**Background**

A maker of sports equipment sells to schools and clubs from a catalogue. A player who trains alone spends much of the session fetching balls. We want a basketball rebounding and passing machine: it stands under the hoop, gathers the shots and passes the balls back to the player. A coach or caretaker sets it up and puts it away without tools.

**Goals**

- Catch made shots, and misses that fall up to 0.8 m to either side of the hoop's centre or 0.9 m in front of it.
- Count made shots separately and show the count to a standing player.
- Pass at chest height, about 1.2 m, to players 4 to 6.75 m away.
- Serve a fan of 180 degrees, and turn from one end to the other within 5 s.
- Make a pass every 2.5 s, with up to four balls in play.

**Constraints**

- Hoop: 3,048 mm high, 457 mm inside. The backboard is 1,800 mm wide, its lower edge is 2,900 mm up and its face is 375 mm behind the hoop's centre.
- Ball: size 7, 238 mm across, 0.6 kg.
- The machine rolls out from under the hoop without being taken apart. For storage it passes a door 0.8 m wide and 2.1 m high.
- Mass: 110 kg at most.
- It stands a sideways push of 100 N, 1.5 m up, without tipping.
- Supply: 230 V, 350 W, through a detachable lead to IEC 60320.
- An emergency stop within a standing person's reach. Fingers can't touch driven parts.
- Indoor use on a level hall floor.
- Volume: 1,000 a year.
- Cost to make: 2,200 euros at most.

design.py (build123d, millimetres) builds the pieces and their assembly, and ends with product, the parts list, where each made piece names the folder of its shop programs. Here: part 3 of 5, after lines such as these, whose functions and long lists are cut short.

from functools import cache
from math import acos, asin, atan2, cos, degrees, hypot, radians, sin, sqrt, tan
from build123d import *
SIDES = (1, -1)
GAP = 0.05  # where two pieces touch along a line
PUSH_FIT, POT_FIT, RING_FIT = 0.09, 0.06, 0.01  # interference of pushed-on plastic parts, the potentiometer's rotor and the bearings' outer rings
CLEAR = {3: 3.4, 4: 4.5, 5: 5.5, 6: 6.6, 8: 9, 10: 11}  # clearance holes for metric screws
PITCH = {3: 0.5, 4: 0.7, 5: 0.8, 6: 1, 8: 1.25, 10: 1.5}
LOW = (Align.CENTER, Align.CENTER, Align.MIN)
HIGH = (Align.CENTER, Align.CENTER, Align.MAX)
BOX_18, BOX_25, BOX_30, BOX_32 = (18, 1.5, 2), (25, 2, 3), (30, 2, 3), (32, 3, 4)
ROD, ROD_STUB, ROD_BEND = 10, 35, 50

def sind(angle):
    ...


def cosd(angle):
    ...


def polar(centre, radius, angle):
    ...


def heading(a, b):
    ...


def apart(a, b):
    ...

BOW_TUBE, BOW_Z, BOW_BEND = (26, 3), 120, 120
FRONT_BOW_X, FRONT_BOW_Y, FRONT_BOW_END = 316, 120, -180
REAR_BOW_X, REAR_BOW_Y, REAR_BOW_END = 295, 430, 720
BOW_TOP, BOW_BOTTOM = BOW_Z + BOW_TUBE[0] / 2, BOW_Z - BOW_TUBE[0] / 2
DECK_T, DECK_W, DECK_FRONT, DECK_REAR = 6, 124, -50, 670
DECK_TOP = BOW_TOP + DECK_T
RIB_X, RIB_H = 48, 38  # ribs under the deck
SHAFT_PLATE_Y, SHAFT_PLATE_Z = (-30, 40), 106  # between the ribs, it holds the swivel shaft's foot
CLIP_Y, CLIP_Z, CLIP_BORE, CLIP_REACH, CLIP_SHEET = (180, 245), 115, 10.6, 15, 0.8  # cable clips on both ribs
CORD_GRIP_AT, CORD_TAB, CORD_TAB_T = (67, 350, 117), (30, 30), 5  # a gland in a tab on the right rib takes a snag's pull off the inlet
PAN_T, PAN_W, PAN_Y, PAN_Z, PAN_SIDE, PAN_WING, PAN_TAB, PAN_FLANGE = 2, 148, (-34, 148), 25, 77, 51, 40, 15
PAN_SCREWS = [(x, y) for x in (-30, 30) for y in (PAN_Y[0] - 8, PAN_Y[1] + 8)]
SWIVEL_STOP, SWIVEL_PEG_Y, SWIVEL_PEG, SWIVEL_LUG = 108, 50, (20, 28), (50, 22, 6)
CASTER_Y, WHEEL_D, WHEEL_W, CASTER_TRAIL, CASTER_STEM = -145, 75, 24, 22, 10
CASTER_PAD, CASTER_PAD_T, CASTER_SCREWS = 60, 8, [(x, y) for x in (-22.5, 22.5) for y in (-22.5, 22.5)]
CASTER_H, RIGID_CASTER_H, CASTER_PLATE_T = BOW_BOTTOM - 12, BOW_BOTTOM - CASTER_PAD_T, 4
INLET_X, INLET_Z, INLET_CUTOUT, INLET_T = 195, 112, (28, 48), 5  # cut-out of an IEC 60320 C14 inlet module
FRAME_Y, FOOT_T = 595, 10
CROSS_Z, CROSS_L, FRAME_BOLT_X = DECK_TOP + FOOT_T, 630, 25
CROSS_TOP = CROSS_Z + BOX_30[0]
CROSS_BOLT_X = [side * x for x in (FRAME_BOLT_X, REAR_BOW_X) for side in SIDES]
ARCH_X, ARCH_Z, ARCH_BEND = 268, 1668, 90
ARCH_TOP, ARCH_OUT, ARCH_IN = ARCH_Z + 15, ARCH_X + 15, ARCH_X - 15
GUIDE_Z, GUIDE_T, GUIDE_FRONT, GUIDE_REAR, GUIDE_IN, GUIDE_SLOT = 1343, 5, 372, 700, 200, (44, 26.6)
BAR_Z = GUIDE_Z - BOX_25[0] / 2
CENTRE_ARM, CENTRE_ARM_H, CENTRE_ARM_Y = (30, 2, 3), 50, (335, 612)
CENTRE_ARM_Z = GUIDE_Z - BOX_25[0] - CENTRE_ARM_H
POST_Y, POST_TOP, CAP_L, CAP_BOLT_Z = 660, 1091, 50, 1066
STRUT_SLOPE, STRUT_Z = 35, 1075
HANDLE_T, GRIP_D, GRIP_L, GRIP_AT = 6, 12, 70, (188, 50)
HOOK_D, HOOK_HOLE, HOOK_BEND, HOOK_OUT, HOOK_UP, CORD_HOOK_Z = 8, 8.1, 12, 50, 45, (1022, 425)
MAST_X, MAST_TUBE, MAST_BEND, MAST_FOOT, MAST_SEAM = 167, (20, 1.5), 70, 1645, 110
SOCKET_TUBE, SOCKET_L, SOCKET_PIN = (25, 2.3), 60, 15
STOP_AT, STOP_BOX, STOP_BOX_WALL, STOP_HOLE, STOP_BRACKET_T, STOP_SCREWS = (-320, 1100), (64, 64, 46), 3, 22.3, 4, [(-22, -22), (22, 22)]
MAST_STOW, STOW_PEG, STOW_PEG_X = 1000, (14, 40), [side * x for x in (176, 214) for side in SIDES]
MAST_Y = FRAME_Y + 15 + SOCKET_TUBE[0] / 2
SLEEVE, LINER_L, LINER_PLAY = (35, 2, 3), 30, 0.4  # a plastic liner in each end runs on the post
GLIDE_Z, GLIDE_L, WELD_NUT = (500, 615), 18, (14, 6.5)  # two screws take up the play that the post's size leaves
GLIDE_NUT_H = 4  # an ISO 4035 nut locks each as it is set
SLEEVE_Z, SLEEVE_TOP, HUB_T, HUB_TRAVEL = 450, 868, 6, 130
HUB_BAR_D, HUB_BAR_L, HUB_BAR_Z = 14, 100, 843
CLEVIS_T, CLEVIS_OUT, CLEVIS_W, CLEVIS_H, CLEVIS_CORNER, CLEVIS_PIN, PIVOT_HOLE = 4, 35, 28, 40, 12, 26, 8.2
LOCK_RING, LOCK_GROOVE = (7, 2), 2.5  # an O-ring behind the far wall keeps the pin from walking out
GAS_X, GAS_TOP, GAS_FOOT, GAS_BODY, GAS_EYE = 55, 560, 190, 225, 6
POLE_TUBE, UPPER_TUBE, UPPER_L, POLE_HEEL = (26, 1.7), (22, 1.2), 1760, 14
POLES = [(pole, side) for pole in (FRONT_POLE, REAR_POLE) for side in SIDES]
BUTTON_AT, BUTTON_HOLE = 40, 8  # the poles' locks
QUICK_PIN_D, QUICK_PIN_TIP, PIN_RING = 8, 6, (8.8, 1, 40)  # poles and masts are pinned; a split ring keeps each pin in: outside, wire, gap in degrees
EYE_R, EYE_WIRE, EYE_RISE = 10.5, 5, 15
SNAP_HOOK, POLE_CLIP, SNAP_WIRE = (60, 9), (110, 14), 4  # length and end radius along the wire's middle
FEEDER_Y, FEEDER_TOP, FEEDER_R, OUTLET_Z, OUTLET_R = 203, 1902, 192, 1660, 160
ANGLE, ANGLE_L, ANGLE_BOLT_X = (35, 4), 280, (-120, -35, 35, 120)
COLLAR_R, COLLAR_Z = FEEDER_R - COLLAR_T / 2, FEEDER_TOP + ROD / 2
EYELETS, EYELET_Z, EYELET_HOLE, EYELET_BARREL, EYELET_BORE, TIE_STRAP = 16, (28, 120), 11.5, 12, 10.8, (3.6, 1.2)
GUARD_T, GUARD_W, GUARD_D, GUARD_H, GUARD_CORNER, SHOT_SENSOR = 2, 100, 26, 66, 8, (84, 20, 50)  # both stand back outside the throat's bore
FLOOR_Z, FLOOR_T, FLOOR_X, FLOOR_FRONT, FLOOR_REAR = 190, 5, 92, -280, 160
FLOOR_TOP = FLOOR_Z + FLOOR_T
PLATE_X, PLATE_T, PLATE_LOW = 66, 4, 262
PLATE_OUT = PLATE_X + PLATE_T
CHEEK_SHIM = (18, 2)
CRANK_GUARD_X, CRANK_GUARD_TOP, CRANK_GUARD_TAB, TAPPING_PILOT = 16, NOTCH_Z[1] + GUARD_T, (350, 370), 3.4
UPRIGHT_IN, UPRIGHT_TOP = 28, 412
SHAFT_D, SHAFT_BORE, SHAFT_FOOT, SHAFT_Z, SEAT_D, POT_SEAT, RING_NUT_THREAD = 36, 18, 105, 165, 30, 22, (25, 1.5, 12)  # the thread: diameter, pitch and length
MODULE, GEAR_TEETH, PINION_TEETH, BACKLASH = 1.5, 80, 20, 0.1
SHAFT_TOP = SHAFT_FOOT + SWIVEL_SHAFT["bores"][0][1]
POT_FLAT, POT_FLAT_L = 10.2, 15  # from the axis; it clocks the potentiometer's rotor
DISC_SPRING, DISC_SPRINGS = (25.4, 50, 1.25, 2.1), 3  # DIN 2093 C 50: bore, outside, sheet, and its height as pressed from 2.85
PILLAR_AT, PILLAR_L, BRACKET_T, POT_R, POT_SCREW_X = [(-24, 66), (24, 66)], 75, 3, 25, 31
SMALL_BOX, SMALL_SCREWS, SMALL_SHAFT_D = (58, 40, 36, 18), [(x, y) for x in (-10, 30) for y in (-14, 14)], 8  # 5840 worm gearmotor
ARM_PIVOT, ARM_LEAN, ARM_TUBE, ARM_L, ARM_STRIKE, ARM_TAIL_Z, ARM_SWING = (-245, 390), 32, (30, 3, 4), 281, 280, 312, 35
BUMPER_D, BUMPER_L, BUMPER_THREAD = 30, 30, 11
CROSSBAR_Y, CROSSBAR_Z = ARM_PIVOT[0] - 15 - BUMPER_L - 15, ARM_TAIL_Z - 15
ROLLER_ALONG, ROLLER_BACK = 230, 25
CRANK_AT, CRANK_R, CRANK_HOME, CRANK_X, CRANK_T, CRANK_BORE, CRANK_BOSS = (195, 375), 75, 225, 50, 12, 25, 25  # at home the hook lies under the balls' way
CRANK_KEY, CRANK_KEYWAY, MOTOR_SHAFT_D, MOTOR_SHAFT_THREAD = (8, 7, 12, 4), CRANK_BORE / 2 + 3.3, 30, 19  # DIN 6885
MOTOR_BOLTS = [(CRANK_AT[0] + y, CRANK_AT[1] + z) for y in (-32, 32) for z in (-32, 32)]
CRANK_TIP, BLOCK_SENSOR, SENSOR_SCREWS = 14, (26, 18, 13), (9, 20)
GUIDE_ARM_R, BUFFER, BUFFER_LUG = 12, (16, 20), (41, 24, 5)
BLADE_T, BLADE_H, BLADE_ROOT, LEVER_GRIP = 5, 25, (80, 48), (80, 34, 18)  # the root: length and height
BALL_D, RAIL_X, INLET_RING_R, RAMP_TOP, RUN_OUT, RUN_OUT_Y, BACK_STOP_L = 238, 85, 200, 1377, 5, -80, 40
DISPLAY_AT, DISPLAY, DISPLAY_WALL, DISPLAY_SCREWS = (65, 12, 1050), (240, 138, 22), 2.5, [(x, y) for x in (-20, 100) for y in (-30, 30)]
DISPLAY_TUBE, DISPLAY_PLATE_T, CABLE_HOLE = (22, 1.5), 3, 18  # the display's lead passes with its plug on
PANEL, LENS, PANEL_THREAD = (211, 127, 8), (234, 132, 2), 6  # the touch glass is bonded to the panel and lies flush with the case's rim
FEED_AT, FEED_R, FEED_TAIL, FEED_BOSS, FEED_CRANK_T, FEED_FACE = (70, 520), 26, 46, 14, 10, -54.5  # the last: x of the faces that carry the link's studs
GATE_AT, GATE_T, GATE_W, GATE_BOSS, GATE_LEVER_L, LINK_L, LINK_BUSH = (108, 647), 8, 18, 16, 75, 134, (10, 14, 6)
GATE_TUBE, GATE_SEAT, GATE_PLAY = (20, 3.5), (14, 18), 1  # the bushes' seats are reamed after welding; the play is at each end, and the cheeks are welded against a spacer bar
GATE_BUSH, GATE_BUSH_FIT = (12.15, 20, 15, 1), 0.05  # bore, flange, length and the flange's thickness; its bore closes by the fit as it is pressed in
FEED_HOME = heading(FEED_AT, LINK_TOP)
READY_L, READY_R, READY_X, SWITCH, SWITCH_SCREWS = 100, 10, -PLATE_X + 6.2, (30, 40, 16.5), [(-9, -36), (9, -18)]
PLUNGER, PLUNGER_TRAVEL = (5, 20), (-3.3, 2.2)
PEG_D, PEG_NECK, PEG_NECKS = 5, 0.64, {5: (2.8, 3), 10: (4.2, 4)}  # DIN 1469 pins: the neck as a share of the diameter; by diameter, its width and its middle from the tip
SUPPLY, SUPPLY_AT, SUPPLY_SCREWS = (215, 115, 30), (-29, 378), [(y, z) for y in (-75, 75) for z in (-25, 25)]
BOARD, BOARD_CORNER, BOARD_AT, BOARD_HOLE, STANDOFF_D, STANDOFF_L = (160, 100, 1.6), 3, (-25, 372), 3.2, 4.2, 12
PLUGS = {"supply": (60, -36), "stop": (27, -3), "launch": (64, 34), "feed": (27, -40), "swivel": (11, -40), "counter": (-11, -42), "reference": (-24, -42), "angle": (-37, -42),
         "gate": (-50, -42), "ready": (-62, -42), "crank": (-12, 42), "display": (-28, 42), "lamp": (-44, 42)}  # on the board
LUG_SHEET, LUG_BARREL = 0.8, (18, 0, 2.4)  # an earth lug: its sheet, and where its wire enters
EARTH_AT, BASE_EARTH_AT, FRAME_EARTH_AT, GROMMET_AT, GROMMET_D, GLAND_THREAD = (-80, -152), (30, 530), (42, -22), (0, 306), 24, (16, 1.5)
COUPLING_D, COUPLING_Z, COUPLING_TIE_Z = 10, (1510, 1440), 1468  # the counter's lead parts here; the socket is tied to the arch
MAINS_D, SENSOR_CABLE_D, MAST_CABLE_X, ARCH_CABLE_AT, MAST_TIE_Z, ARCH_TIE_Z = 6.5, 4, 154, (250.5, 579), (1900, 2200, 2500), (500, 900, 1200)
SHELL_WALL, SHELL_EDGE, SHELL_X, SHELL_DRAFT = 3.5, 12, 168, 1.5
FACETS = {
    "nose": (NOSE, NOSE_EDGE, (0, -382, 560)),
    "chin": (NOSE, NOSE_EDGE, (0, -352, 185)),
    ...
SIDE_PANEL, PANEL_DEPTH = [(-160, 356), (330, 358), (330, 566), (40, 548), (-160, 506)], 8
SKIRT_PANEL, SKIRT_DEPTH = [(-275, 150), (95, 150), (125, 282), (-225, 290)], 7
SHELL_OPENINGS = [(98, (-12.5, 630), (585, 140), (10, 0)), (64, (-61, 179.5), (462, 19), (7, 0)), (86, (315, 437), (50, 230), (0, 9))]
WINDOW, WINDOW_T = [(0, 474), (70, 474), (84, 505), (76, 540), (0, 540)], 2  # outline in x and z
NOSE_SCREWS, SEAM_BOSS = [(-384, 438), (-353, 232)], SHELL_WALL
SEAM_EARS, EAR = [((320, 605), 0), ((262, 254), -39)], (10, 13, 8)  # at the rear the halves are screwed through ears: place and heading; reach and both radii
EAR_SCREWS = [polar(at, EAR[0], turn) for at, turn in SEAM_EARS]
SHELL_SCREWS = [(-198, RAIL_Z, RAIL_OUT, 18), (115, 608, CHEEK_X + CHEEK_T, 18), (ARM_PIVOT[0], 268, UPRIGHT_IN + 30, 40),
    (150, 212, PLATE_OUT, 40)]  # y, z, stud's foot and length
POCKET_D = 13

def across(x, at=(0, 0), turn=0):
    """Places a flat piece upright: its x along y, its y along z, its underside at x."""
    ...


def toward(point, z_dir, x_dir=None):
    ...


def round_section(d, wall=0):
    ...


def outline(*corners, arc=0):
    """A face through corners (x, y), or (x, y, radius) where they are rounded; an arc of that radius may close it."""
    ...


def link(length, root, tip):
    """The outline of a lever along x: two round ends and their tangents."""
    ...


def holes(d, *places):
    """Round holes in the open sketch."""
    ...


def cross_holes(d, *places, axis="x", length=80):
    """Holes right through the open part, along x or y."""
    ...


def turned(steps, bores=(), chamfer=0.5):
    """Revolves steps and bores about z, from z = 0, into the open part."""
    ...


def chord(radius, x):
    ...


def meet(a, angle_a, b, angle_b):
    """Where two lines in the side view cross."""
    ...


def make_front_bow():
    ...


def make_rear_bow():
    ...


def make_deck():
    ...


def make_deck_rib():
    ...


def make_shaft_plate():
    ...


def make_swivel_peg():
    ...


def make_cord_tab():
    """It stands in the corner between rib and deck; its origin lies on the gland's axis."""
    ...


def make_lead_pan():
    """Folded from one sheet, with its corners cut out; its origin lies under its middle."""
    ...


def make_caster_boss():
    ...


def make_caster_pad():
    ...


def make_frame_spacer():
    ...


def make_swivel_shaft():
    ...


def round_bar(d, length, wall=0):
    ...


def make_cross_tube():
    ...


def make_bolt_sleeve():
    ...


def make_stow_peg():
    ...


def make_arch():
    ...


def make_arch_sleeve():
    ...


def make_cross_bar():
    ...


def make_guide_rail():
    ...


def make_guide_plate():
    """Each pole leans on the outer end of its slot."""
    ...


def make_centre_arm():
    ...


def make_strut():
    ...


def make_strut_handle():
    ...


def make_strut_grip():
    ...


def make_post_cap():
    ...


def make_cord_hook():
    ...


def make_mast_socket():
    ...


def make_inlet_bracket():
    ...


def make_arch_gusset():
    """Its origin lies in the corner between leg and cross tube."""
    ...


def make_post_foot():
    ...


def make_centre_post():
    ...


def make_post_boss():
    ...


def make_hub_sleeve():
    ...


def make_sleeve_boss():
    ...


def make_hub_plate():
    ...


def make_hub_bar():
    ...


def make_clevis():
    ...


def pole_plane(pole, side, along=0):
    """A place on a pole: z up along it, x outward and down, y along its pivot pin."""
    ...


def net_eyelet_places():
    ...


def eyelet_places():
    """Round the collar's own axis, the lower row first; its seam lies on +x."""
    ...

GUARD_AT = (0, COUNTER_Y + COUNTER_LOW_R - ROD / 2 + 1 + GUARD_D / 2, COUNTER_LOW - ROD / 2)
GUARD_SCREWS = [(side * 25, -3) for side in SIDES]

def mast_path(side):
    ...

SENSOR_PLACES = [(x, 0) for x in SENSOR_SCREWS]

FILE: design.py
# Shell


def facet(name, depth=0):
    """The plane of a facet, facing outward, moved in by depth."""
    a, b, c = map(Vector, FACETS[name])
    normal = (b - a).cross(c - a).normalized()
    return Plane(a, z_dir=normal if normal.X > 0 else -normal).offset(-depth)


def recess(corners, floor, depth):
    """A sunk panel with a floor on that plane and sides at 40 degrees, grown by depth."""
    edges = [Plane(floor.intersect(Axis((0, *a), (1, 0, 0))), z_dir=(-cosd(40), sind(40) * sind(heading(a, b)), -sind(40) * cosd(heading(a, b))))
        for a, b in zip(corners, corners[1:] + corners[:1])]
    with BuildPart() as panel:
        with Locations((SHELL_X, 0, 400)):
            Box(200, 1000, 700)
        split(bisect_by=floor.offset(-depth), keep=Keep.TOP)
        for edge in edges:
            split(bisect_by=edge.offset(depth), keep=Keep.BOTTOM)
    return panel.part


@cache
def shell_body(depth=0):
    """The right half of the shell as a solid, depth under its skin."""
    with BuildPart() as body:
        with Locations((-30, 0, 400)):
            Box(300, 1000, 700, align=(Align.MIN, Align.CENTER, Align.CENTER))
        for name in FACETS:
            split(bisect_by=facet(name, SHELL_EDGE), keep=Keep.BOTTOM)
        offset(amount=SHELL_EDGE - depth, kind=Kind.ARC)
        split(bisect_by=Plane.YZ.offset(-1 if depth else 0), keep=Keep.TOP)
        add(recess(SIDE_PANEL, facet("side", PANEL_DEPTH), depth), mode=Mode.SUBTRACT)
        add(recess(SKIRT_PANEL, facet("skirt", SKIRT_DEPTH), depth), mode=Mode.SUBTRACT)
    return body.part


def shell_seats():
    """Each screw's place, the inner end of its boss and the floor of its pocket."""
    return [(y, z, 0, SEAM_BOSS) for y, z in NOSE_SCREWS] + [(y, z, foot + length, foot + length + SHELL_WALL) for y, z, foot, length in SHELL_SCREWS]


def shell_cones(d, starts):
    """Drafted round bodies along x, one at each screw, from its start outward."""
    with BuildPart() as cones:
        for (y, z, *_), start in zip(shell_seats(), starts):
            with Locations(across(start, (y, z))):
                Cone(d / 2, d / 2 + (200 - start) * tan(radians(SHELL_DRAFT)), 200 - start, align=LOW)
    return cones.part


def shell_bosses():
    return shell_cones(POCKET_D + 2 * 3, [seat[2] for seat in shell_seats()])


def shell_ears():
    with BuildPart() as ears:
        for at, turn in SEAM_EARS:
            extrude(across(0, at, turn) * link(*EAR), amount=SEAM_BOSS, taper=SHELL_DRAFT)
    return ears.part


def shell_pockets():
    """The screws' pockets with their holes, which the outer half of the mould forms."""
    with BuildPart() as pockets:
        add(shell_cones(POCKET_D, [seat[3] for seat in shell_seats()]))
        for y, z, end, floor in shell_seats() + [(*at, 0, SEAM_BOSS) for at in EAR_SCREWS]:
            with Locations(across(end, (y, z))):
                Cone(CLEAR[5] / 2, CLEAR[5] / 2 + 0.15, floor - end, align=LOW)
    return pockets.part


def shell_openings():
    """The ball's opening on top, those for the skids and the notch plate, and the nose window; all run out at the seam."""
    with BuildPart() as openings:
        for half, middle, size, draft in SHELL_OPENINGS:
            for x, grown in ((-1, Vector(size) + draft), (half, Vector(size))):
                with BuildSketch(Plane.YZ.offset(x)), Locations(middle):
                    Rectangle(grown.X, grown.Y)
            loft(ruled=True)
        low, *middle, high = WINDOW
        extrude(Plane.XZ.offset(335) * outline((-1, low[1] - 3), *[(*corner, 14) for corner in middle], (-1, high[1] + 3)), amount=80)
    return openings.part


NOSE_PLANE = facet("nose", SHELL_WALL)
WINDOW_FOLD, WINDOW_BEND, WINDOW_SIZE = 2 * degrees(asin(NOSE_PLANE.z_dir.X)), 10, (86, 78)  # one wing's width, and the height
WINDOW_UP = NOSE_PLANE.z_dir.cross(Vector(1, 0, 0)).normalized()
WINDOW_PLANE = Plane(NOSE_PLANE.intersect(Axis((0, 0, 505), (0, 1, 0))), x_dir=NOSE_PLANE.z_dir.cross(WINDOW_UP) * -1, z_dir=NOSE_PLANE.z_dir * -1)


def shell_room():
    """What the core of the mould forms: the hollow between the bosses, and a flat seat for the nose window."""
    wing, height = WINDOW_SIZE
    with BuildPart() as room:
        add(shell_body(SHELL_WALL))
        with Locations(WINDOW_PLANE.location * Pos(30, 0)):
            Box(wing - 29.5, height + 1, 6, align=(Align.MIN, Align.CENTER, Align.MIN))
        add(shell_bosses(), mode=Mode.SUBTRACT)
    return room.part


@cache
def make_right_shell():
    with BuildPart() as shell:
        add(shell_body())
        add(shell_ears())
        add(shell_room(), mode=Mode.SUBTRACT)
        add(shell_pockets(), mode=Mode.SUBTRACT)
        add(shell_openings(), mode=Mode.SUBTRACT)
    return shell.part


def make_left_shell():
    with BuildPart() as shell:
        add(mirror(make_right_shell(), Plane.YZ, mode=Mode.PRIVATE))
    return shell.part


def make_nose_window():
    """A smoked pane with one fold, behind the nose's opening; its right wing lies on z = 0."""
    wing, height = WINDOW_SIZE
    inner = polar((0, 0), WINDOW_T / cosd(WINDOW_FOLD / 2), 90 - WINDOW_FOLD / 2)
    far = polar((0, 0), wing, 180 - WINDOW_FOLD)
    section = outline((wing, 0), (wing, WINDOW_T), (*inner, WINDOW_BEND), polar(far, WINDOW_T, 90 - WINDOW_FOLD), far, (0, 0, WINDOW_BEND + WINDOW_T))
    with BuildPart() as pane:
        extrude(Plane.XZ * section, amount=height / 2, both=True)
    return pane.part


# Bought parts

CAP_HEAD, HEX = {3: 5.5, 6: 10, 8: 13, 10: 16}, {3: 5.5, 5: 8, 6: 10, 8: 13, 10: 16}
ROUND_HEAD = {3: (5.6, 2.4), 4: (8, 3.1), 4.2: (8, 3.5), 5: (9.5, 2.75), 6: (10.5, 3.3), 8: (14, 4.4)}
KEY = {3: 2.5, 6: 5, 8: 6, 10: 8}


def hexagon(across_flats, height, z=0, mode=Mode.ADD):
    extrude(Plane.XY.offset(z) * outline(*[polar((0, 0), across_flats / sqrt(3), 60 * k) for k in range(6)]), amount=height, mode=mode)


@cache
def cap_screw(d, length):
    with BuildPart() as screw:
        Cylinder(CAP_HEAD[d] / 2, d, align=LOW)
        chamfer(screw.edges().sort_by(Axis.Z)[-1], 0.1 * d)
        Cylinder(d / 2, length, align=HIGH)
        hexagon(KEY[d], d, 0.45 * d, Mode.SUBTRACT)
    return screw.part


@cache
def round_screw(d, length):
    """A button or pan head screw."""
    head, height = ROUND_HEAD[d]
    with BuildPart() as screw:
        Cylinder(head / 2, height, align=LOW)
        fillet(screw.edges().sort_by(Axis.Z)[-1], 0.8 * height)
        Cylinder(d / 2, length, align=HIGH)
        hexagon(0.6 * d, height, 0.4 * height, Mode.SUBTRACT)
    return screw.part


@cache
def hex_bolt(d, length):
    with BuildPart() as bolt:
        hexagon(HEX[d], 0.66 * d)
        Cylinder(d / 2, length, align=HIGH)
    return bolt.part


@cache
def set_screw(d, length):
    with BuildPart() as screw:
        Cylinder(d / 2, length, align=HIGH)
        hexagon(d / 2, d, -0.45 * d, Mode.SUBTRACT)
    return screw.part


@cache
def lock_nut(d):
    metal, height = {5: (4.7, 6.2), 6: (5.2, 7), 8: (6.8, 9.2), 10: (8.4, 11.4)}[d]
    with BuildPart() as nut:
        hexagon(HEX[d], metal)
        with Locations((0, 0, metal)):
            Cone(0.47 * HEX[d], 0.4 * HEX[d], height - metal, align=LOW)
        Hole(d / 2)
    return nut.part


@cache
def make_weld_nut():
    with BuildPart() as nut:
        hexagon(*WELD_NUT)
        Hole(4)
    return nut.part


def make_glide_nut():
    with BuildPart() as nut:
        hexagon(HEX[8], GLIDE_NUT_H)
        Hole(4)
    return nut.part


def make_sensor_nut():
    with BuildPart() as nut:
        hexagon(HEX[8], 4)
        Hole(4)
    return nut.part


@cache
def plain_ring(bore, outside, height):
    """A washer, shim or bearing ring."""
    return round_bar(outside, height, (outside - bore) / 2)


def inner_ring(bearing):
    return plain_ring(bearing[0], bearing[3], bearing[2])


def outer_ring(bearing):
    return plain_ring(bearing[3] + 0.4, bearing[1], bearing[2])


@cache
def e_clip(groove):
    outside, height = {8: (16, 1), 9: (18.5, 1.1)}[groove]
    with BuildPart() as clip:
        with BuildSketch():
            Circle(outside / 2)
            holes(groove, (0, 0))
            Rectangle(outside, 0.85 * groove, align=(Align.MIN, Align.CENTER), mode=Mode.SUBTRACT)
        extrude(amount=height)
    return clip.part


@cache
def make_disc_spring():
    bore, outside, sheet, height = DISC_SPRING
    with BuildPart() as disc:
        revolve(Plane.XZ * outline((outside / 2, 0), (outside / 2, sheet), (bore / 2, height), (bore / 2, height - sheet)), Axis.Z)
    return disc.part


def make_crank_key():
    width, height, length, _ = CRANK_KEY
    with BuildPart() as key:
        Box(length, width, height, align=LOW)
    return key.part


@cache
def neck_pin(d, length):
    """DIN 1469, for a spring's hook; its origin lies in the neck."""
    width, middle = PEG_NECKS[d]
    tip = middle - width / 2
    with BuildPart() as peg:
        with Locations((0, 0, -middle)):
            Cylinder(d / 2, length, align=LOW)
        extrude(round_section(2 * d, d - PEG_NECK * d / 2), amount=width / 2, both=True, mode=Mode.SUBTRACT)
        chamfer(peg.edges().group_by(Axis.Z)[0], tip / 3)
    return peg.part


def ring_seat(grip):
    return Pos(0, 0, -grip - PIN_RING[1] / 2 - GAP)


@cache
def quick_pin(grip):
    """Its origin lies under the knob; the ring gives into the groove as the pin is pushed or pulled."""
    groove = ring_seat(grip) * (Plane.XZ * Pos(QUICK_PIN_D / 2, 0) * Rectangle(2 * PIN_RING[1], PIN_RING[1] + GAP))
    with BuildPart() as shank:
        turned([(14, 2), (9, 6), (14, 3)])
        Cylinder(QUICK_PIN_D / 2, grip + QUICK_PIN_TIP, align=HIGH)
        chamfer(shank.edges().sort_by(Axis.Z)[0], 1)
        revolve(groove, Axis.Z, mode=Mode.SUBTRACT)
    return shank.part


@cache
def make_pin_ring():
    outside, wire, gap = PIN_RING
    with BuildPart() as split_ring:
        revolve(Plane.XZ * Pos((outside - wire) / 2, 0) * round_section(wire), Axis.Z, 360 - gap)
    return split_ring.part


def make_ring_nut():
    with BuildPart() as nut:  # KMK 5, M25 x 1.5
        turned([(38, 9)], [(RING_NUT_THREAD[0], 9)], 0.3)
        with PolarLocations(19, 4):
            Box(4, 5, 20, mode=Mode.SUBTRACT)
    return nut.part

@cache
def make_pillar():
    with BuildPart() as pillar:
        hexagon(HEX[5], PILLAR_L)
        Cylinder(2.5, FLOOR_T, align=HIGH)
        with Locations((0, 0, PILLAR_L)):
            Hole(2.5, 10)
    return pillar.part


@cache
def round_plug(d, wall):
    with BuildPart() as plug:
        Cylinder(d / 2, 6, align=LOW)
        fillet(plug.edges().sort_by(Axis.Z)[-1], 5)
        Cylinder((d + PUSH_FIT) / 2 - wall, 12, align=HIGH)
    return plug.part


@cache
def box_plug(width, wall, corner, height=None):
    with BuildPart() as plug:
        with BuildSketch() as head:
            RectangleRounded(width, height or width, corner)
        extrude(amount=3)
        extrude(offset(head.sketch, amount=PUSH_FIT / 2 - wall, mode=Mode.PRIVATE), amount=-10)
    return plug.part


@cache
def make_sleeve_liner():
    side, wall, corner = SLEEVE
    with BuildPart() as liner:
        with BuildSketch() as collar:
            RectangleRounded(side, side, corner)
        extrude(amount=3)
        extrude(offset(collar.sketch, amount=PUSH_FIT / 2 - wall, mode=Mode.PRIVATE), amount=-LINER_L)
        with BuildSketch():
            RectangleRounded(BOX_25[0] + LINER_PLAY, BOX_25[0] + LINER_PLAY, BOX_25[2])
        extrude(amount=LINER_L, both=True, mode=Mode.SUBTRACT)
    return liner.part


@cache
def make_caster_stem():
    with BuildPart() as stem:
        hexagon(19, -5)
        Cylinder(CASTER_STEM / 2, 11, align=LOW)
        with Locations((0, 0, -5)):
            Cylinder(22, 4, align=HIGH)
            Cylinder(6, 11, align=HIGH)
        with Locations((0, 0, -14.1)):
            Cylinder(9, 2, align=HIGH)
    return stem.part


def fork_legs(trail, top):
    """A caster's two legs and axle, from the wheel's centre at (0, trail) up to top."""
    leg = outline((trail - 12, -12, 10), (trail + 12, -12, 10), (25, top - 12, 8), (25, top), (-25, top), (min(-25, trail - 14), top - 14, 8))
    for side in SIDES:
        extrude(Plane.YZ.offset(side * (WHEEL_W / 2 + 1.5)) * leg, amount=1.25, both=True)
    with Locations((0, trail, 0)):
        Cylinder(4, WHEEL_W + 4, rotation=(0, 90, 0))
    with Locations(*[(side * (WHEEL_W / 2 + 4.5), trail, 0) for side in SIDES]):
        Cylinder(7, 5, rotation=(0, 90, 0))


@cache
def make_caster_fork():
    """Its origin lies on the swivel axis at the axle's height."""
    top = CASTER_H - 9.1 - WHEEL_D / 2
    pedal = outline((-20, top), (-20, top - 3), (-52, top - 6), (-66, top - 24), (-86, top - 26), (-86, top - 36), (-89, top - 36), (-89, top - 23), (-68, top - 21),
        (-54, top - 3))
    with BuildPart() as fork:
        with Locations((0, 0, top)):
            Cylinder(26, 4.9, align=HIGH)
        fork_legs(-CASTER_TRAIL, top)
        extrude(Plane.YZ * pedal, amount=WHEEL_W / 2 + 4, both=True)
        with Locations((0, 0, top)):
            Hole(6.05, 6)
    return fork.part


@cache
def make_rigid_fork():
    top = RIGID_CASTER_H - WHEEL_D / 2
    with BuildPart() as fork:
        with BuildSketch(Plane.XY.offset(top)):
            RectangleRounded(CASTER_PAD, CASTER_PAD, 6)
            holes(CLEAR[6], *CASTER_SCREWS)
        extrude(amount=-CASTER_PLATE_T)
        fork_legs(0, top - 1)
    return fork.part


@cache
def make_caster_wheel():
    with BuildPart() as wheel:
        Cylinder(WHEEL_D / 2, WHEEL_W)
        fillet(wheel.edges().filter_by(GeomType.CIRCLE), 6)
        Hole(4.05)
    return wheel.part


def gas_eye():
    Cylinder(7, GAS_EYE, rotation=(0, 90, 0))
    cross_holes(6.2, (0, 0, 0))


@cache
def make_gas_cylinder():
    with BuildPart() as cylinder:
        with Locations((0, 0, -5)):
            Cylinder(2.9, 20, align=HIGH)
        with Locations((0, 0, -20)):
            Cylinder(7.5, GAS_BODY - 20, align=HIGH)
        with Locations((0, 0, -30)):
            Cylinder(3.05, GAS_BODY, align=HIGH, mode=Mode.SUBTRACT)
        gas_eye()
    return cylinder.part


@cache
def make_gas_rod():
    with BuildPart() as rod:
        with Locations((0, 0, 5)):
            Cylinder(2.98, GAS_TOP - GAS_BODY - GAS_FOOT + 25, align=LOW)
        gas_eye()
    return rod.part


@cache
def make_snap_button():
    wall = UPPER_TUBE[0] / 2 - UPPER_TUBE[1] - 0.5
    with BuildPart() as button:
        extrude(Plane.XZ * outline((wall, 6), (wall, -6), (0, -34), (-wall, -6), (-wall, 6), (0.5 - wall, 6), (0.5 - wall, -5.9), (0, -32.4), (wall - 0.5, -5.9), (wall - 0.5, 6)),
            amount=3, both=True)
        with Locations(toward((wall - 0.3, 0, 0), (1, 0, 0))):
            Cylinder(BUTTON_HOLE / 2 - 0.2, 6, align=LOW)
        fillet(button.edges().filter_by(GeomType.CIRCLE).sort_by(Axis.X)[-1], 2)
    return button.part


@cache
def make_eye_bolt():
    with BuildPart() as bolt:
        Cylinder(3, 13, align=HIGH)
        Cylinder(6.5, 4, align=LOW)
        with Locations((0, 0, EYE_RISE)):
            Torus(EYE_R, EYE_WIRE / 2, rotation=(90, 0, 0))
    return bolt.part


def snap_hook(length, radius):
    with BuildPart() as hook:
        with BuildSketch(mode=Mode.PRIVATE) as path:
            SlotOverall(length, 2 * radius, align=(Align.MIN, Align.CENTER))
        sweep(Plane(path.wire() @ 0, z_dir=path.wire() % 0) * round_section(SNAP_WIRE), path.wire())
    return hook.part


@cache
def eyelet(cloth, barrel, bore):
    half, bore, barrel = cloth / 2, bore / 2, barrel / 2
    with BuildPart() as rim:
        revolve(Plane.XZ * outline((bore, -half - 1.2), (barrel + 3, -half - 1.2), (barrel + 3, -half - 0.2), (barrel, -half - 0.2), (barrel, half), (barrel + 3.5, half),
            (barrel + 2.5, half + 1.4), (bore, half + 1.4)), Axis.Z)
    return rim.part


@cache
def make_collar_tie():
    """A cable tie from an eyelet, at its origin, down x and round the feeder ring."""
    (width, thick), inside = TIE_STRAP, ROD + 2 * GAP
    top, low = chord(EYELET_BORE / 2, width / 2) - 0.7, EYELET_Z[0] + ROD + GAP
    with BuildPart() as tie:
        with BuildSketch(Plane.XZ):
            with Locations(((top + low) / 2, 0)):
                SlotOverall(low - top + 2 * thick, inside + 2 * thick)
                SlotOverall(low - top, inside, mode=Mode.SUBTRACT)
        extrude(amount=width / 2, both=True)
    return tie.part


@cache
def make_ball():
    radius = BALL_D / 2
    with BuildPart() as ball:
        Sphere(radius)
        for turn in ((90, 0, 0), (0, 90, 0)):
            Torus(radius, 2.5, rotation=turn, mode=Mode.SUBTRACT)
        with Locations(*[(0, side * radius * sind(42), 0) for side in SIDES]):
            Torus(radius * cosd(42), 2.5, rotation=(90, 20, 0), mode=Mode.SUBTRACT)
    return ball.part


@cache
def make_small_motor():
    """Its origin lies under the output shaft, on the back of the gearbox."""
    length, width, height, nose = SMALL_BOX
    with BuildPart() as motor:
        with BuildSketch():
            with Locations((length / 2 - nose, 0)):
                RectangleRounded(length, width, 6)
            holes(CLEAR[4], *SMALL_SCREWS)
        extrude(amount=height)
        with Locations(toward((length - nose, 0, height / 2), (1, 0, 0))):
            Cylinder(15.5, 57, align=LOW)
        with Locations((0, 0, height)):
            Hole(SMALL_SHAFT_D / 2 + 0.03, 25)
    return motor.part


def small_motor_shaft(length):
    d = SMALL_SHAFT_D
    with BuildPart() as shaft:
        with Locations((0, 0, -24.9)):
            Cylinder(d / 2 - 0.01, length + 24.9, align=LOW)
        with Locations((d / 2 - 1, 0, 5)):
            Box(d, d, length, align=(Align.MIN, Align.CENTER, Align.MIN), mode=Mode.SUBTRACT)
    return shaft.part


def make_launch_motor():
    """Its origin lies on the output axis, on the mounting face."""
    with BuildPart() as motor:
        with BuildSketch():
            add(outline((-45, -45, 10), (66, -45, 10), (66, 45, 10), (-45, 45, 10)))
        extrude(amount=66)
        with Locations(toward((37, 45, 37), (0, 1, 0))):
            Cylinder(36, 130, align=LOW)
        fillet(motor.edges().filter_by(GeomType.CIRCLE).sort_by(Axis.Y)[-1], 8)
        Cylinder(MOTOR_SHAFT_D / 2 + 0.03, 50, align=LOW, mode=Mode.SUBTRACT)
        with Locations(*[(y - CRANK_AT[0], z - CRANK_AT[1]) for y, z in MOTOR_BOLTS]):
            Cylinder(3, 14, align=LOW, mode=Mode.SUBTRACT)
    return motor.part


def make_launch_motor_shaft():
    width, _, length, depth = CRANK_KEY
    with BuildPart() as shaft:
        turned([(CRANK_BORE - 0.02, CRANK_T - 0.3), (MOTOR_SHAFT_D, PLATE_OUT - CRANK_X - CRANK_T + 49.9)], chamfer=0.3)
        Cylinder(4, MOTOR_SHAFT_THREAD, align=LOW, mode=Mode.SUBTRACT)
        with Locations((CRANK_BORE / 2 - depth, 0, 0)):
            Box(10, width - 0.02, length + 1, align=(Align.MIN, Align.CENTER, Align.MIN), mode=Mode.SUBTRACT)  # DIN 6885 keyway, P9
    return shaft.part


def make_potentiometer():
    with BuildPart() as pot:
        Cylinder(POT_R, 12, align=LOW)
        with BuildSketch():
            SlotCenterToCenter(2 * POT_SCREW_X, 10)
            holes(CLEAR[3], *[(side * POT_SCREW_X, 0) for side in SIDES])
        extrude(amount=3)
        Hole(POT_SEAT / 2 + 4.05)
    return pot.part


def make_potentiometer_rotor():
    with BuildPart() as rotor:
        with BuildSketch():
            Circle(POT_SEAT / 2 + 4)
            holes(POT_SEAT - POT_FIT, (0, 0))
            with Locations((POT_FLAT + 0.05, 0)):
                Rectangle(2, 9, align=(Align.MIN, Align.CENTER))
        extrude(amount=11)
    return rotor.part


def make_barrel_sensor():
    return round_bar(8, 32)


@cache
def make_block_sensor():
    """It senses along -x from its origin."""
    with BuildPart() as sensor:
        Box(*BLOCK_SENSOR, align=(Align.MIN, Align.CENTER, Align.MIN))
        with Locations(*SENSOR_PLACES):
            Hole(CLEAR[3] / 2)
    return sensor.part


def make_ready_switch():
    """Its origin lies over the plunger, on the mounting face."""
    with BuildPart() as switch:
        with Locations((0, -8, 0)):
            Box(*SWITCH, align=(Align.CENTER, Align.MAX, Align.MIN))
        with Locations(toward((0, 0, SWITCH[2] / 2), (0, -1, 0))):
            Cylinder(PLUNGER[0] / 2 + 0.03, PLUNGER[1] - PLUNGER_TRAVEL[0], align=LOW, mode=Mode.SUBTRACT)
        with Locations(*SWITCH_SCREWS):
            Hole(CLEAR[3] / 2)
    return switch.part


def make_shot_sensor():
    with BuildPart() as sensor:
        Box(*SHOT_SENSOR, align=LOW)
        fillet(sensor.edges(), 3)
        with Locations(*GUARD_SCREWS):
            Cylinder(2, 10, align=LOW, mode=Mode.SUBTRACT)
        with Locations(*[(side * 20, SHOT_SENSOR[1] / 2, 30) for side in SIDES]):
            Cylinder(9, 4, rotation=(90, 0, 0), mode=Mode.SUBTRACT)  # lenses
    return sensor.part


def make_power_supply():
    with BuildPart() as supply:
        Box(*SUPPLY, align=LOW)
        with Locations((-SUPPLY[0] / 2, 0, SUPPLY[2])):
            Box(36, SUPPLY[1], 24, mode=Mode.SUBTRACT)  # terminal strip
        with Locations((50, 0, SUPPLY[2])):
            Cylinder(28, 3, mode=Mode.SUBTRACT)  # fan
        with Locations(*SUPPLY_SCREWS):
            Cylinder(2, 6, align=LOW, mode=Mode.SUBTRACT)
    return supply.part


def make_power_inlet():
    width, height = INLET_CUTOUT
    with BuildPart() as inlet:
        with BuildSketch():
            RectangleRounded(48, height + 8, 6)
            holes(CLEAR[3], (-20, 0), (20, 0))
        extrude(amount=3)
        with BuildSketch():
            RectangleRounded(width - 0.6, height - 0.6, 2)
        extrude(amount=-42)  # with its insulating boot
        with Locations((0, -11, 3)):
            Box(24, 17, 30, mode=Mode.SUBTRACT)  # IEC 60320 C14
        with Locations((0, 16, 3)):
            Box(19, 11, 8)  # rocker
    return inlet.part


@cache
def make_earth_lug():
    with BuildPart() as lug:
        extrude(link(12, 5, 2), amount=LUG_SHEET)
        Hole(2.65)
        with Locations(toward(LUG_BARREL, (-1, 0, 0))):
            Cylinder(LUG_BARREL[2] - 0.1, 10, align=LOW)
    return lug.part


@cache
def make_cable_bush():
    with BuildPart() as bush:
        turned([(CABLE_HOLE + 2, 1), (CABLE_HOLE + PUSH_FIT, DISPLAY_WALL + DISPLAY_PLATE_T)], [(CABLE_HOLE - 2.5, 1 + DISPLAY_WALL + DISPLAY_PLATE_T)])
    return bush.part


def make_stop_box():
    """Its origin lies on its back."""
    width, height, deep = STOP_BOX
    with BuildPart() as box:
        with BuildSketch():
            RectangleRounded(width, height, 6)
        extrude(amount=deep)
        fillet(box.edges().group_by(Axis.Z)[-1], STOP_BOX_WALL)
        with Locations((0, 0, STOP_BOX_WALL)):
            Cylinder(STOP_HOLE / 2, deep, align=LOW, mode=Mode.SUBTRACT)
        with Locations(*STOP_SCREWS):
            Cylinder(2, 8, align=LOW, mode=Mode.SUBTRACT)
        with Locations(toward((0, -height / 2, deep / 2), FORE)):
            Cylinder(7.5, 16, align=LOW)  # its gland
    return box.part


def make_stop_button():
    with BuildPart() as button:
        turned([(STOP_HOLE, STOP_BOX[2] - STOP_BOX_WALL), (29, 4), (16, 10), (40, 12)], chamfer=1.5)
    return button.part


@cache
def make_shaft_bush():
    with BuildPart() as bush:
        turned([(SHAFT_BORE + 2, 1), (SHAFT_BORE + PUSH_FIT, 8)], [(SHAFT_BORE - 2, 9)], chamfer=0.3)
    return bush.part


@cache
def make_cable_gland():
    with BuildPart() as gland:
        with Locations((0, 0, 5.5)):
            Cylinder(10.6, 19.5, align=LOW)
        fillet(gland.edges().sort_by(Axis.Z)[-1], 4)
        Cylinder(7.6, 5.5, align=LOW)
        hexagon(19, 3.5)
        Cylinder(GLAND_THREAD[0] / 2, 8, align=HIGH)
        Hole(MAINS_D / 2 + 0.1)
    return gland.part


@cache
def make_cable_clip():
    """Its origin lies under its screw; the cables run along y."""
    loop = (CLIP_REACH, CLIP_BORE / 2 + CLIP_SHEET)
    with BuildPart() as clip:
        with BuildSketch(Plane.XZ):
            add(outline((-6, 0), (CLIP_REACH - 1, 0), (CLIP_REACH - 1, 2 * CLIP_SHEET), (-6, 2 * CLIP_SHEET)))
            with Locations(loop):
                Circle(loop[1])
            holes(CLIP_BORE, loop)
        extrude(amount=6, both=True)
        Hole(CLEAR[4] / 2)
    return clip.part


def cable_tie(round_about):
    """A tie drawn tight round a section."""
    width, thick = TIE_STRAP
    with BuildPart() as tie:
        with BuildSketch():
            offset(round_about, amount=thick)
            add(round_about, mode=Mode.SUBTRACT)
        extrude(amount=width)
    return tie.part


@cache
def make_mast_tie():
    return cable_tie(link(MAST_X - MAST_CABLE_X, MAST_TUBE[0] / 2 + GAP, SENSOR_CABLE_D / 2 + 0.2))


@cache
def make_arch_tie():
    side, corner, (x, y) = BOX_30[0] / 2 + GAP, BOX_30[2], ARCH_CABLE_AT
    return cable_tie(outline((side, side, corner), (-side, side, corner), (x - ARCH_X - 2.7, y - FRAME_Y - 2.6, SENSOR_CABLE_D / 2), (side, -side, corner)))


def make_counter_coupling():
    """An M8 plug in its socket."""
    with BuildPart() as coupling:
        turned([(6, 8), (9, 17), (COUPLING_D, 9), (8.5, 2), (COUPLING_D, 9), (9, 17), (6, 8)])
    return coupling.part


def make_coupling_tie():
    side, corner, r = BOX_30[0] / 2 + GAP, BOX_30[2], COUPLING_D / 2 + GAP
    plug, edge = (COUPLING_ENDS[0].X - ARCH_X, 0), (corner - side, side - corner)
    out = heading(plug, edge) + degrees(acos((r - corner) / apart(plug, edge)))  # square to the strap, from the plug to the tube's edge
    top, tip = meet(polar(plug, r, out), out - 90, (0, side), 0), plug[0] + r / cosd(out)
    return cable_tie(outline((side, side, corner), (*top, corner), (tip, 0, r), (top[0], -side, corner), (side, -side, corner)))


def make_grommet():
    with BuildPart() as grommet:
        turned([(GROMMET_D + 2, 2), (GROMMET_D, PLATE_T), (GROMMET_D + 2, 2)], [(GROMMET_D - 7, PLATE_T + 4)])
    return grommet.part


@cache
def make_bumper():
    with BuildPart() as bumper:
        Cylinder(BUMPER_D / 2, BUMPER_L, align=LOW)
        fillet(bumper.edges().sort_by(Axis.Z)[-1], 4)
        Cylinder(4, BUMPER_THREAD, align=LOW, mode=Mode.SUBTRACT)
    return bumper.part


def make_guide_buffer():
    d, length = BUFFER
    with BuildPart() as buffer:
        Cylinder(d / 2, length, align=HIGH)
        fillet(buffer.edges().sort_by(Axis.Z)[0], 2)
        Cylinder(2.5, 8, align=LOW)
    return buffer.part


def make_lever_grip():
    """Its origin lies on the blade's end."""
    length, height, width = LEVER_GRIP
    with BuildPart() as grip:
        with BuildSketch(Plane.XY.offset(4)):
            SlotOverall(height, width)
        extrude(amount=-length - 4)
        fillet(grip.edges().group_by(Axis.Z)[-1], 3)
        Box(BLADE_H - PUSH_FIT, BLADE_T - PUSH_FIT, length, align=HIGH, mode=Mode.SUBTRACT)
    return grip.part


@cache
def make_gate_bush():
    bore, flange, length, lip = GATE_BUSH
    with BuildPart() as bush:
        turned([(flange, lip), (GATE_SEAT[0] + GATE_BUSH_FIT, length - lip)], [(bore, length)], chamfer=0.3)
    return bush.part


@cache
def make_link_bush():
    bore, outside, length = LINK_BUSH
    with BuildPart() as bush:
        turned([(outside + 0.04, length)], [(bore, length)], chamfer=0.3)
    return bush.part


@cache
def make_cheek_shim():
    side, t = CHEEK_SHIM
    with BuildPart() as shim:
        with BuildSketch():
            RectangleRounded(side, side, 2)
            SlotCenterPoint((0, side / 2), (0, 0), CLEAR[6], mode=Mode.SUBTRACT)
        extrude(amount=t)
    return shim.part


def make_lock_pin_ring():
    bore, cord = LOCK_RING
    with BuildPart() as o_ring:
        Torus((bore + cord) / 2, cord / 2)
    return o_ring.part


def make_display_panel():
    with BuildPart() as panel:
        Box(*PANEL, align=LOW)
        with BuildSketch(Plane.XY.offset(PANEL[2])):
            RectangleRounded(*LENS[:2], 7)
        extrude(amount=LENS[2])
        with Locations(*DISPLAY_SCREWS):
            Cylinder(1.5, PANEL_THREAD, align=LOW, mode=Mode.SUBTRACT)
    return panel.part


def make_display_knob():
    """DIN 464; its origin lies on its tip."""
    with BuildPart() as knob:
        turned([(4, 10), (8, 6), (16, 3.5)], chamfer=0.4)
    return knob.part


def make_warning_lamp():
    with BuildPart() as lamp:
        Box(40, 16, 8, align=LOW)
    return lamp.part


# Places

UP, DOWN, FORE, AFT, RIGHT, LEFT = (0, 0, 1), (0, 0, -1), (0, -1, 0), (0, 1, 0), (1, 0, 0), (-1, 0, 0)
STRUT_PLANE = Plane((0, POST_Y - BOX_32[0] / 2, STRUT_Z), x_dir=(0, sind(STRUT_SLOPE), cosd(STRUT_SLOPE)), z_dir=(0, -cosd(STRUT_SLOPE), sind(STRUT_SLOPE)))
HANDLE_PLANE = Plane(STRUT_PLANE.origin, x_dir=STRUT_PLANE.z_dir, z_dir=LEFT)
ARM_PLANE = Plane((0, *ARM_PIVOT), x_dir=(0, cosd(ARM_LEAN), -sind(ARM_LEAN)), z_dir=(0, sind(ARM_LEAN), cosd(ARM_LEAN)))
ROLLER_AT = polar(polar(ARM_PIVOT, ROLLER_ALONG, 90 - ARM_LEAN), ROLLER_BACK, -ARM_LEAN)
INWARD = Rot(0, 0, 180)  # the poles' buttons face the net
COLLAR_PLACE = Pos(0, FEEDER_Y, COLLAR_Z) * Rot(0, 0, 45)
GUARD_PLACE, DISPLAY_PLACE = Pos(GUARD_AT) * Rot(180, 0, 0), Pos(DISPLAY_AT) * Rot(90, 0, 0)
INLET_PLACE = toward((INLET_X, FRAME_Y + 15, INLET_Z), AFT, LEFT)
CRANK_GUARD_PLACE = Pos(CRANK_GUARD_X, 0, CRANK_GUARD_TOP) * Rot(0, 180, 0)
PINION_TURN = 180 / PINION_TEETH
FEED_MOTOR_PLACE = across(-PLATE_OUT - SMALL_BOX[2], FEED_AT, 180)
FEED_CRANK_PLACE = across(FEED_FACE - FEED_CRANK_T, FEED_AT, FEED_HOME)
BOARD_X = PLATE_X + STANDOFF_L
INLET_BOOT_Y = FRAME_Y + 15 + INLET_T - 42
TERMINAL_X, TERMINAL_Y = -PLATE_OUT - SUPPLY[2] + 12, SUPPLY_AT[0] - SUPPLY[0] / 2 + 9
EARTH_STUDS = [Pos(*EARTH_AT, FLOOR_TOP) * Rot(0, 0, 90), Pos(*BASE_EARTH_AT, DECK_TOP), INLET_PLACE * toward((*FRAME_EARTH_AT, 0), DOWN, AFT)]
CLIP_PLACES = [toward((side * (RIB_X + DECK_T / 2), y, CLIP_Z), (side, 0, 0), DOWN) for side in SIDES for y in CLIP_Y]
CORD_GRIP_PLACE, STOP_PLACE = Pos(CORD_GRIP_AT) * Rot(90, 0, 0), Pos(STOP_AT[0], FRAME_Y, STOP_AT[1]) * Rot(90, 0, 0)
SWIVEL_LUG_AT = (SWIVEL_PEG_Y * cosd(SWIVEL_STOP) - SWIVEL_PEG[0] / 2 - GAP, FLOOR_Z - BOX_25[0])
CLIPPED_X = RIB_X + DECK_T / 2 + CLIP_SHEET + CLIP_BORE / 2
MAINS_Z, SENSOR_CABLE_Z = CLIP_Z - CLIP_REACH + SENSOR_CABLE_D / 2, CLIP_Z - CLIP_REACH - MAINS_D / 2  # one above the other in the clips
MAINS_X, SENSOR_CABLE_X, LEAD_PITCH = -3.5, 3.5, 2.5  # side by side in the swivel shaft; the thin leads lie so far from the middle of shaft and grommet
STOP_CABLE_AT = (ARCH_CABLE_AT[0] - 2 * ARCH_X, ARCH_CABLE_AT[1])
LOW_LEADS, HIGH_LEADS = GROMMET_AT[1] - 3, GROMMET_AT[1] + 3
COUPLING_ENDS = [Vector(ARCH_IN - GAP - COUPLING_D / 2, FRAME_Y, z) for z in COUPLING_Z]
BUMPER_SLEEVES = [toward((side * (UPRIGHT_IN + 15), CROSSBAR_Y - 15, CROSSBAR_Z), (0, 1, 0)) for side in SIDES]
FRONT_CASTERS, REAR_CASTERS = [(side * FRONT_BOW_X, CASTER_Y) for side in SIDES], [(side * REAR_BOW_X, FRAME_Y) for side in SIDES]


def along_x(x, at, way):
    """Places a round part on a line along x: its origin at x, its z toward way (1 or -1)."""
    return toward((x, *at), (way, 0, 0), AFT)


def pair(x, thickness):
    """Where the undersides of two flat pieces lie that stand x from the middle, right and left."""
    return (x, -x - thickness)


def pivot_place(pole, side):
    """Under the head of a pole's pivot pin, on the side away from the post, with x upward."""
    plane = pole_plane(pole, side)
    return toward(plane.origin + plane.y_dir * side * CLEVIS_OUT / 2, plane.y_dir * side, UP)


def mast_pin_place(side):
    return toward((side * (MAST_X + SOCKET_TUBE[0] / 2), MAST_Y, MAST_FOOT + SOCKET_PIN), (side, 0, 0), UP)


def mast_end(side):
    _, corner, end = mast_path(side)
    return Pos(side * MAST_X, MAST_Y, MAST_FOOT) * toward(end, end - corner)


def clevis_place(pole, side):
    plane = pole_plane(pole, side)
    return toward(plane.origin - Vector(0, 0, CLEVIS_PIN), UP, plane.y_dir)


def spring_place(ends, hooks_across=False):
    """The hooks lie in a spring's own xz plane: upright on pegs, or across the machine through eyes."""
    way = ends[1] - ends[0]
    return toward(ends[0], way, RIGHT if hooks_across else way.cross(Vector(RIGHT)))


def clip_place(x, at, way):
    return toward((x + way * 0.025, *at), (way, 0, 0), DOWN)


# Words for the product's lists


def named(text):
    """Copies from a list such as "Deck, Deck rib x2, Clevis-3"."""
    copies = []
    for item in text.split(", "):
        name, _, count = item.rpartition(" x")
        copies += [f"{name}-{k + 1}" for k in range(int(count))] if count.isdigit() else [item if item[-1].isdigit() or item[0] == "@" else f"{item}-1"]
    return copies


def join(how, first, second):
    """Each of the first with each of the second."""
    return [[a, b, how] for a in named(first) for b in named(second)]


def pairs(how, first, second):
    """Each of the first with its fellow among the second."""
    return [[a, b, how] for a, b in zip(named(first), named(second), strict=True)]


def put(text, way=None, travel=60, **more):
    return {"put": named(text), **({"from": list(way), "travel": travel} if way else {}), **more}


def put_pair(name, outward=1, travel=60, first=1):
    """A right and a left copy, each from its own side (or, with -1, from the middle)."""
    return [put(f"{name}-{first + k}", (side * outward, 0, 0), travel) for k, side in enumerate(SIDES)]


def made(material, finish, text):
    return {name: {"folder": name.lower().replace(" ", "_"), "material": material, "finish": finish} for name in text.split(", ")}


def standard(size, text):
    return {name: {"bought": size} for name in text.split(", ")}


def bought(what, material, finish, grams, **more):
    return {"bought": what, "material": material, "finish": finish, "grams": grams, **more}


def thread(male, d, start, end, pitch=None):
    return {"male": male, "d": d, "pitch": pitch or PITCH[d], "from": list(start), "to": list(end)}


def hinge(name, on, moves, at, axis=RIGHT, **more):
    return {"name": name, "type": "hinge", "on": on, "moves": moves, "at": list(at), "axis": list(axis), **more}


def slide(name, on, moves, at, axis, span, **more):
    return {"name": name, "type": "slide", "on": on, "moves": moves, "at": list(at), "axis": list(axis), "range": span, **more}


def cable(d, frame=(), launcher=(), finish="black rubber"):
    """Straight runs between corners (x, y, z), or (x, y, z, radius) where a bend is wider than it must be: first on the frame, then on the launcher."""
    corners = [(body, Vector(corner[:3]), [*corner[3:], 3.1 * d][0]) for body, way in (("frame", frame), ("launcher", launcher)) for corner in map(tuple, way)]
    runs = [(b[1] - a[1]).normalized() for a, b in zip(corners, corners[1:])]
    through = [[*corners[0][:2], runs[0]]]
    for (body, corner, radius), before, after in zip(corners[1:], runs, runs[1:]):
        leg = radius * tan(radians(before.get_angle(after)) / 2)
        through += [[body, corner - before * leg, before], [body, corner + after * leg, after]] if leg > 0.1 else [[body, corner, after]]
    return {"d": d, "finish": finish, "through": [[body, list(point), list(way)] for body, point, way in [*through, [*corners[-1][:2], runs[-1]]]]}


def plug(name, x, z):
    """The last three corners of a cable that runs along y at x and z, and then up or down to its plug on the board."""
    y, plug_z = (a + b for a, b in zip(BOARD_AT, PLUGS[name]))
    return [(x, y, z), (x, y, plug_z), (BOARD_X + BOARD[2], y, plug_z)]


def terminal(z, x):
    """A cable's first two corners: from the supply's terminal strip out to x."""
    return [(TERMINAL_X, TERMINAL_Y, z), (x, TERMINAL_Y, z)]


def to_lug(stud):
    """An earth wire's last two corners, into the barrel of its lug."""
    return [(stud * Pos(LUG_BARREL) * Pos(out, 0, 1)).position for out in (25, 0)]


def lacing():
    """Two cords from each upper eyelet of the collar to the nearest eyelets of the net."""
    knots = [place.position for place in net_eyelet_places()]
    return [cable(4, [(COLLAR_PLACE * place).position, (COLLAR_PLACE * place * Pos(0, 0, 16)).position, knots[(k + j) % EYELETS]], finish="black fabric")
        for k, place in enumerate(eyelet_places()[EYELETS:]) for j in (0, 1)]


def spring(name, first, second, ends):
    return {"copy": f"{name}-1", "from": [first, list(ends[0])], "to": [second, list(ends[1])]}


if __name__ == "__main__":
    hook, clip = snap_hook(*SNAP_HOOK), snap_hook(*POLE_CLIP)
    assembly = Compound(children=[
        Pos(0, 0, BOW_TOP) * make_deck(),  # Deck-1
        Pos(0, FRONT_BOW_Y, BOW_Z) * make_front_bow(),  # Front bow-1
        Pos(0, REAR_BOW_Y, BOW_Z) * make_rear_bow(),  # Rear bow-1
        *[across(x) * make_deck_rib() for x in pair(RIB_X - DECK_T / 2, DECK_T)],  # Deck rib
        *[Pos(*at, CASTER_H) * make_caster_boss() for at in FRONT_CASTERS],  # Caster boss
        *[Pos(*at, BOW_BOTTOM) * make_frame_spacer() for at in REAR_CASTERS],  # Frame spacer
        *[Pos(*at, RIGID_CASTER_H) * make_caster_pad() for at in REAR_CASTERS],  # Caster pad
        Pos(0, 0, SHAFT_PLATE_Z) * make_shaft_plate(),  # Shaft plate-1
        Pos(0, 0, SHAFT_FOOT) * make_swivel_shaft(),  # Swivel shaft-1
        Pos(0, SWIVEL_PEG_Y, BOW_TOP) * make_swivel_peg(),  # Swivel peg-1
        CORD_GRIP_PLACE * Pos(0, 0, -CORD_TAB_T) * make_cord_tab(),  # Cord tab-1
        Pos(0, sum(PAN_Y) / 2, PAN_Z) * make_lead_pan(),  # Lead pan-1
        *[Pos(*at, BOW_TOP - PAN_T) * Rot(180, 0, 0) * round_screw(4, 8) for at in PAN_SCREWS],  # Pan screw
        *[toward((0, 0, z), way) * Pos(0, 0, -1) * make_shaft_bush() for z, way in ((SHAFT_FOOT, UP), (SHAFT_TOP, DOWN))],  # Shaft bush
        *[place * make_cable_clip() for place in CLIP_PLACES],  # Cable clip
        *[place * Pos(0, 0, 2 * CLIP_SHEET) * round_screw(4, 8) for place in CLIP_PLACES],  # Clip screw
        *[toward((side * x, y, BOW_Z), way) * round_plug(*BOW_TUBE) for x, y, way in ((FRONT_BOW_X, FRONT_BOW_END, FORE), (REAR_BOW_X, REAR_BOW_END, AFT)) for side in SIDES],  # Round plug
        *[Pos(*at, CASTER_H) * make_caster_stem() for at in FRONT_CASTERS],  # Caster stem
        *[Pos(*at, WHEEL_D / 2) * make_caster_fork() for at in FRONT_CASTERS],  # Caster fork
        *[along_x(x, (y - CASTER_TRAIL, WHEEL_D / 2), 1) * make_caster_wheel() for x, y in FRONT_CASTERS],  # Front wheel
        *[Pos(*at, WHEEL_D / 2) * make_rigid_fork() for at in REAR_CASTERS],  # Rigid fork
        *[along_x(x, (y, WHEEL_D / 2), 1) * make_caster_wheel() for x, y in REAR_CASTERS],  # Rear wheel
        toward((0, FRAME_Y, CROSS_Z + 15), RIGHT, UP) * make_cross_tube(),  # Cross tube-1
        *[place * make_bolt_sleeve() for place in (*[Pos(x, FRAME_Y, CROSS_Z) for x in CROSS_BOLT_X], *BUMPER_SLEEVES)],  # Bolt sleeve
        *[Pos(x, FRAME_Y, CROSS_TOP) * make_stow_peg() for x in STOW_PEG_X],  # Stow peg
        *[toward((side * ARCH_IN, FRAME_Y, CROSS_TOP), (0, side, 0), (-side, 0, 0)) * make_arch_gusset() for side in SIDES],  # Arch gusset
        Pos(0, FRAME_Y, ARCH_Z) * make_arch(),  # Arch-1
        *[Pos(x, FRAME_Y, ARCH_TOP - BOX_30[0]) * make_arch_sleeve() for x in ANGLE_BOLT_X],  # Arch sleeve
        along_x(-ARCH_IN, (FRAME_Y, BAR_Z), 1) * make_cross_bar(),  # Cross bar-1
        *[toward((side * (ARCH_OUT + BOX_25[0] / 2), GUIDE_FRONT, BAR_Z), AFT, RIGHT) * make_guide_rail() for side in SIDES],  # Guide rail
        *[Pos(0, 0, GUIDE_Z + GUIDE_T / 2) * Rot(0, turn, 0) * make_guide_plate() for turn in (0, 180)],  # Guide plate
        toward((0, CENTRE_ARM_Y[0], CENTRE_ARM_Z + CENTRE_ARM_H / 2), AFT, RIGHT) * make_centre_arm(),  # Centre arm-1
        *[toward((0, y, CENTRE_ARM_Z + CENTRE_ARM_H / 2), way, RIGHT) * box_plug(*CENTRE_ARM, CENTRE_ARM_H) for y, way in zip(CENTRE_ARM_Y, (FORE, AFT))],  # Arm plug
        STRUT_PLANE.location * make_strut(),  # Strut-1
        HANDLE_PLANE.location * make_strut_handle(),  # Strut handle-1
        HANDLE_PLANE.location * Pos(*GRIP_AT, -GRIP_L / 2) * make_strut_grip(),  # Strut grip-1

        Pos(0, POST_Y, POST_TOP - CAP_L) * make_post_cap(),  # Post cap-1
        *[Pos(ARCH_OUT, FRAME_Y, z) * Rot(turn, 0, 0) * make_cord_hook() for z, turn in zip(CORD_HOOK_Z, (0, 180))],  # Cord hook
        *[Pos(side * MAST_X, MAST_Y, MAST_FOOT) * make_mast_socket() for side in SIDES],  # Mast socket
        INLET_PLACE * make_inlet_bracket(),  # Inlet bracket-1
        INLET_PLACE * Pos(0, 0, INLET_T) * make_power_inlet(),  # Power inlet-1
        *[INLET_PLACE * Pos(side * 20, 0, INLET_T + 3) * round_screw(3, 8) for side in SIDES],  # Inlet screw
        *[along_x(side * CROSS_L / 2, (FRAME_Y, CROSS_Z + 15), side) * box_plug(*BOX_30) for side in SIDES],  # Large plug
        *[toward((side * (ARCH_OUT + BOX_25[0] / 2), y, BAR_Z), way, RIGHT) * box_plug(*BOX_25) for y, way in ((GUIDE_FRONT, FORE), (GUIDE_REAR, AFT)) for side in SIDES],  # Small plug
        *[Pos(side * FRAME_BOLT_X, FRAME_Y, CROSS_TOP) * cap_screw(8, 60) for side in SIDES],  # Frame bolt
        *[Pos(side * FRAME_BOLT_X, FRAME_Y, BOW_TOP) * Rot(180, 0, 0) * lock_nut(8) for side in SIDES],  # Frame nut
        *[Pos(*at, CROSS_TOP) * cap_screw(8, 50) for at in REAR_CASTERS],  # Bow bolt
        *[Pos(*at, RIGID_CASTER_H - CASTER_PLATE_T) * Pos(*screw) * Rot(180, 0, 0) * round_screw(6, 12) for at in REAR_CASTERS for screw in CASTER_SCREWS],  # Caster screw
        Pos(0, FRAME_Y, DECK_TOP) * make_post_foot(),  # Post foot-1
        Pos(0, POST_Y, CROSS_Z) * make_centre_post(),  # Centre post-1
        Pos(0, POST_Y, POST_TOP) * box_plug(*BOX_25),  # Post plug-1
        *[along_x(side * BOX_25[0] / 2, (POST_Y, GAS_FOOT), side) * make_post_boss() for side in SIDES],  # Post boss
        along_x(BOX_32[0] / 2, (POST_Y, CAP_BOLT_Z), 1) * hex_bolt(8, 45),  # Cap bolt-1
        along_x(-BOX_32[0] / 2, (POST_Y, CAP_BOLT_Z), -1) * lock_nut(8),  # Cap nut-1
        Pos(0, POST_Y, SLEEVE_Z) * make_hub_sleeve(),  # Hub sleeve-1
        Pos(0, POST_Y, SLEEVE_TOP) * make_hub_plate(),  # Hub plate-1
        *[toward((0, POST_Y, z), way, RIGHT) * make_sleeve_liner() for z, way in ((SLEEVE_TOP + HUB_T, UP), (SLEEVE_Z, DOWN))],  # Sleeve liner
        *[along_x(side * SLEEVE[0] / 2, (POST_Y, HUB_BAR_Z), side) * make_hub_bar() for side in SIDES],  # Hub bar
        *[along_x(side * SLEEVE[0] / 2, (POST_Y, GAS_TOP), side) * make_sleeve_boss() for side in SIDES],  # Sleeve boss
        *[along_x(SLEEVE[0] / 2, (POST_Y, z), 1) * make_weld_nut() for z in GLIDE_Z],  # Weld nut
        *[along_x(BOX_25[0] / 2 + GAP + GLIDE_L, (POST_Y, z), 1) * hex_bolt(8, GLIDE_L) for z in GLIDE_Z],  # Glide screw
        *[along_x(SLEEVE[0] / 2 + WELD_NUT[1], (POST_Y, z), 1) * make_glide_nut() for z in GLIDE_Z],  # Glide nut
        *[clevis_place(*pole) * make_clevis() for pole in POLES],  # Clevis
